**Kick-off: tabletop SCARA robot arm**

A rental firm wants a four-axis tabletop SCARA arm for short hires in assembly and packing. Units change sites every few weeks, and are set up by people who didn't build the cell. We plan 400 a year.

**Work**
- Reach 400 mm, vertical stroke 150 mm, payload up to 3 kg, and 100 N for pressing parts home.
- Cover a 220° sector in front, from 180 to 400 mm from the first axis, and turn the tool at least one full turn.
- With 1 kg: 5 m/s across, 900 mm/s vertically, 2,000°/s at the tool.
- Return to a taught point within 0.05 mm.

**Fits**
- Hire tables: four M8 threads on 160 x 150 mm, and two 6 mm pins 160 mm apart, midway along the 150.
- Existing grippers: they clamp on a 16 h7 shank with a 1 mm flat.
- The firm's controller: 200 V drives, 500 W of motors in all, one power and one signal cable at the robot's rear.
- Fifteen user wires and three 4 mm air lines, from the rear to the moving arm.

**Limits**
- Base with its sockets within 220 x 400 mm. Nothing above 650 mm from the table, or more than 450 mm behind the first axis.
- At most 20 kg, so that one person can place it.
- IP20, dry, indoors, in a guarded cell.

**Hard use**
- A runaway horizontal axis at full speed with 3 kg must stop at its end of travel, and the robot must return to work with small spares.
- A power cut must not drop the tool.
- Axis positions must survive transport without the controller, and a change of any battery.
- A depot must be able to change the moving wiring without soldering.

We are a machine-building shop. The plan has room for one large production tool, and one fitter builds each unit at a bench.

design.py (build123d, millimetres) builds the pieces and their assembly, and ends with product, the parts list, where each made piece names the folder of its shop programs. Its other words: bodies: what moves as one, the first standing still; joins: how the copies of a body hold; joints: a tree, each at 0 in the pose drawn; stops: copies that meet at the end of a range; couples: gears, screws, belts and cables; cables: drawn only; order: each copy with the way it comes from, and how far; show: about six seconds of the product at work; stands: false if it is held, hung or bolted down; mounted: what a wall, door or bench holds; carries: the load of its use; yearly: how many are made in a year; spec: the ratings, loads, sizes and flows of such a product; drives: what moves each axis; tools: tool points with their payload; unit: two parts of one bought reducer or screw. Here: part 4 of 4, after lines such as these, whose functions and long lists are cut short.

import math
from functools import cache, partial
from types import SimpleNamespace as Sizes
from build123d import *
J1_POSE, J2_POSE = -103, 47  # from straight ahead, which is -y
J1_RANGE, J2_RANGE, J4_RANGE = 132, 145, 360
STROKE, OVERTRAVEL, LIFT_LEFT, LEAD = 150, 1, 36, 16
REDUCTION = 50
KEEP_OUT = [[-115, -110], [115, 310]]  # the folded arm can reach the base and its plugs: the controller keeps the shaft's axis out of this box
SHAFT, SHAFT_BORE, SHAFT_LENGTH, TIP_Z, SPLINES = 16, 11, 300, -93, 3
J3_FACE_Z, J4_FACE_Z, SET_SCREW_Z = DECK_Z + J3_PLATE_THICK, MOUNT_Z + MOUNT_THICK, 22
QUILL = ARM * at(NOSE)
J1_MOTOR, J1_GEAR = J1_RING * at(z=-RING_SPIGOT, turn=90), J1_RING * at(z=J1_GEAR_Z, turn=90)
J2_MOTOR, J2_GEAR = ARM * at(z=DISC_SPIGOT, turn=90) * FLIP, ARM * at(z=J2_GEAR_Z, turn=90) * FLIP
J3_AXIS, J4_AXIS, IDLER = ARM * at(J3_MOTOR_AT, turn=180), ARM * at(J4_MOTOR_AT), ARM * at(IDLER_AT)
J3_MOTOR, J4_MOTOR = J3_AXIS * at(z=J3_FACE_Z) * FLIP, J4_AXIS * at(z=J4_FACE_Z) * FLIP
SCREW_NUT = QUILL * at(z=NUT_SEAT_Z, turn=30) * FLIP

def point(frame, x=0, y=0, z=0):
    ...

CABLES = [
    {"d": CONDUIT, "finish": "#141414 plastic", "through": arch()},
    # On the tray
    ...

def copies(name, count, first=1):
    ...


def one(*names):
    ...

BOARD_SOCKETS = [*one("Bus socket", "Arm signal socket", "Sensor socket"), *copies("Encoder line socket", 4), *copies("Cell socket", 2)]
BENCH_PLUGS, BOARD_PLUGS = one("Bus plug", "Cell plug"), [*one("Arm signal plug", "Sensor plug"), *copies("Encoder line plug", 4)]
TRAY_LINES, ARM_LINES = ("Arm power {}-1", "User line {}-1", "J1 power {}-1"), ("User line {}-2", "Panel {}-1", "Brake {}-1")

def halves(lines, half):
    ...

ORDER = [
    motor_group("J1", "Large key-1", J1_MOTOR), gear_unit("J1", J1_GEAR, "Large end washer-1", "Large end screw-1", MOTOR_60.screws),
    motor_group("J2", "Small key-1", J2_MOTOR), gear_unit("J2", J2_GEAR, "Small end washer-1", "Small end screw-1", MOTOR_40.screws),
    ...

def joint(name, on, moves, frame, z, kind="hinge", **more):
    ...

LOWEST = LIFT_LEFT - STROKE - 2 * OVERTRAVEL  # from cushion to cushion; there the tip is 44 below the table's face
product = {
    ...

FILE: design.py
    "joins": [
        ["Dowel-1", "Base-1", "press"], ["Dowel-2", "J2 flange-1", "press"], ["Arm buffer-1", "Arm stop bolt-1", "press"],
        *[[standoff, "Battery tray-1", "press"] for standoff in copies("Standoff", 4)], ["Backup cell-1", "Cell clip-1", "clamp"],
        *[[nut, "Plug bracket-1", "press"] for nut in copies("Bracket nut", 2)], *[[socket, "Battery board-1", "solder"] for socket in BOARD_SOCKETS],
        *[[socket, sheet, "snap"] for lines, sheet in ((TRAY_LINES, "Battery tray-1"), (ARM_LINES, "Plug bracket-1")) for socket in halves(lines, "socket")],
        # The plugs latch in their sockets
        *[[f"{plug}-{axis}", f"J{axis} {part}-1", "press"] for axis in (1, 2, 3, 4) for plug, part in (("Motor plug", "stator"), ("Encoder plug", "encoder"))],
        *[[plug, plug.replace("plug", "socket"), "press"] for plug in BENCH_PLUGS + BOARD_PLUGS + halves(TRAY_LINES + ARM_LINES, "plug")],
        *[[rim, f"{axis} motor pulley-1", "press"] for axis in ("J3", "J4") for rim in copies(f"{axis} pulley rim", 2)],
        ["Idler wheel-1", "Idler pinion-1", "press"], ["Idler rim-1", "Idler pinion-1", "press"],
        ["Idler bearing outer-1", "J4 mount-1", "press"],
        ["Upper collar-1", "Shaft-1", "clamp"], ["Lower collar-1", "Shaft-1", "clamp"], ["Cushion-1", "Screw nut-1", "glue"], ["Cushion-2", "Lower collar-1", "glue"],
    ],
    "joints": [
        joint("J1", "base", "inner link", J1_GEAR, 10, range=[-J1_RANGE - J1_POSE, J1_RANGE - J1_POSE]),
        joint("J2", "inner link", "outer arm", J2_GEAR, 10, range=[-J2_RANGE - J2_POSE, J2_RANGE - J2_POSE]),
        joint("J4", "outer arm", "spline nut", QUILL, 5, range=[-J4_RANGE, J4_RANGE]),
        joint("J3", "spline nut", "shaft", QUILL, 0, "slide", range=[LOWEST, LIFT_LEFT]),
        joint("J1 motor", "base", "J1 rotor", J1_MOTOR, 0), joint("J2 motor", "outer arm", "J2 rotor", J2_MOTOR, 0),
        joint("J3 motor", "outer arm", "J3 rotor", J3_MOTOR, 0), joint("J4 motor", "outer arm", "J4 rotor", J4_MOTOR, 0),
        joint("J3 nut", "outer arm", "screw nut", SCREW_NUT, 5), joint("J4 idler", "outer arm", "idler", IDLER, J4_FACE_Z),
    ],
    "stops": [{"joint": "J3", "at": LOWEST, "between": one("Upper collar", "Cushion")}, {"joint": "J3", "at": LIFT_LEFT, "between": ["Cushion-2", "Spline nut-1"]}],
    "couples": [
        {"follows": "J1 motor", "drive": "J1", "ratio": -REDUCTION, "between": one("J1 wave generator", "J1 flexspline"), "unit": True},
        {"follows": "J2 motor", "drive": "J2", "ratio": REDUCTION, "between": one("J2 wave generator", "J2 flexspline"), "unit": True},
        {"follows": "J3 nut", "drive": "J3", "ratio": -360 / LEAD, "between": one("Screw nut", "Shaft"), "unit": True},
        {"follows": "J3 motor", "drive": "J3 nut", "between": one("J3 motor pulley", "J3 nut pulley"), "belt": "J3 belt-1"},
        {"follows": "J4 idler", "drive": "J4", "between": one("Idler pinion", "J4 nut pulley"), "belt": "J4 second belt-1"},
        {"follows": "J4 motor", "drive": "J4 idler", "between": one("J4 motor pulley", "Idler wheel"), "belt": "J4 first belt-1"},
    ],
    "drives": [  # J1 and J2 are held to their reducers' ratings; J3 lifts 12 mm a motor turn, its nut at 4,125 rpm at most; J4's belts give 10.7:1
        # The speeds are each axis's most; the controller slows a move whose load, reach and coupling would ask more than the peak torques
        {"joint": "J1", "by": one("J1 stator", "J1 rotor"), "rated": 17, "peak": 39, "speed": 600},
        {"joint": "J2", "by": one("J2 stator", "J2 rotor"), "rated": 11, "peak": 23, "speed": 600},
        # The controller turns the screw nut with J4 to keep the height; the couples leave that out
        {"joint": "J3", "by": one("J3 stator", "J3 rotor"), "rated": 140, "peak": 420, "speed": 1100, "brake": True, "with": "J4"},
        {"joint": "J4", "by": one("J4 stator", "J4 rotor"), "rated": 3, "peak": 5, "speed": 2600},  # held to what the second belt bears, 175 N
    ],
    "tools": [{"on": "Shaft-1", "at": point(QUILL, z=TIP_Z), "payload_kg": 3}],
    "cables": CABLES,
    "order": ORDER,
    "show": [
        {"move": {"J1": 45, "J2": 10, "J3": 30}, "seconds": 1},
        {"move": {"J3": -60}, "seconds": 0.5}, {"move": {"J3": 30}, "seconds": 0.5},
        {"move": {"J1": 135, "J2": -110, "J4": 180}, "seconds": 1.5},
        {"move": {"J3": -60}, "seconds": 0.5}, {"move": {"J3": 30}, "seconds": 0.5},
        {"move": {"J1": 0, "J2": 0, "J3": 0, "J4": 0}, "seconds": 1.5},
    ],
    "stands": False,  # bolted down, inside a guarded cell
    "mounted": ["Base-1", *copies("Table bolt", 4)],
    "carries": [{"on": ["Shaft-1"], "newtons": 30}],
    "spec": {
        "grams": 15000,
        "volts": 200, "watts": 500, "ip": 20, "keep_out": KEEP_OUT,
        "loads": [{"on": "Shaft-1", "newtons": 100, "way": [0, 0, 1], "at": point(QUILL, z=TIP_Z)}],  # pressing a part home
    },
}
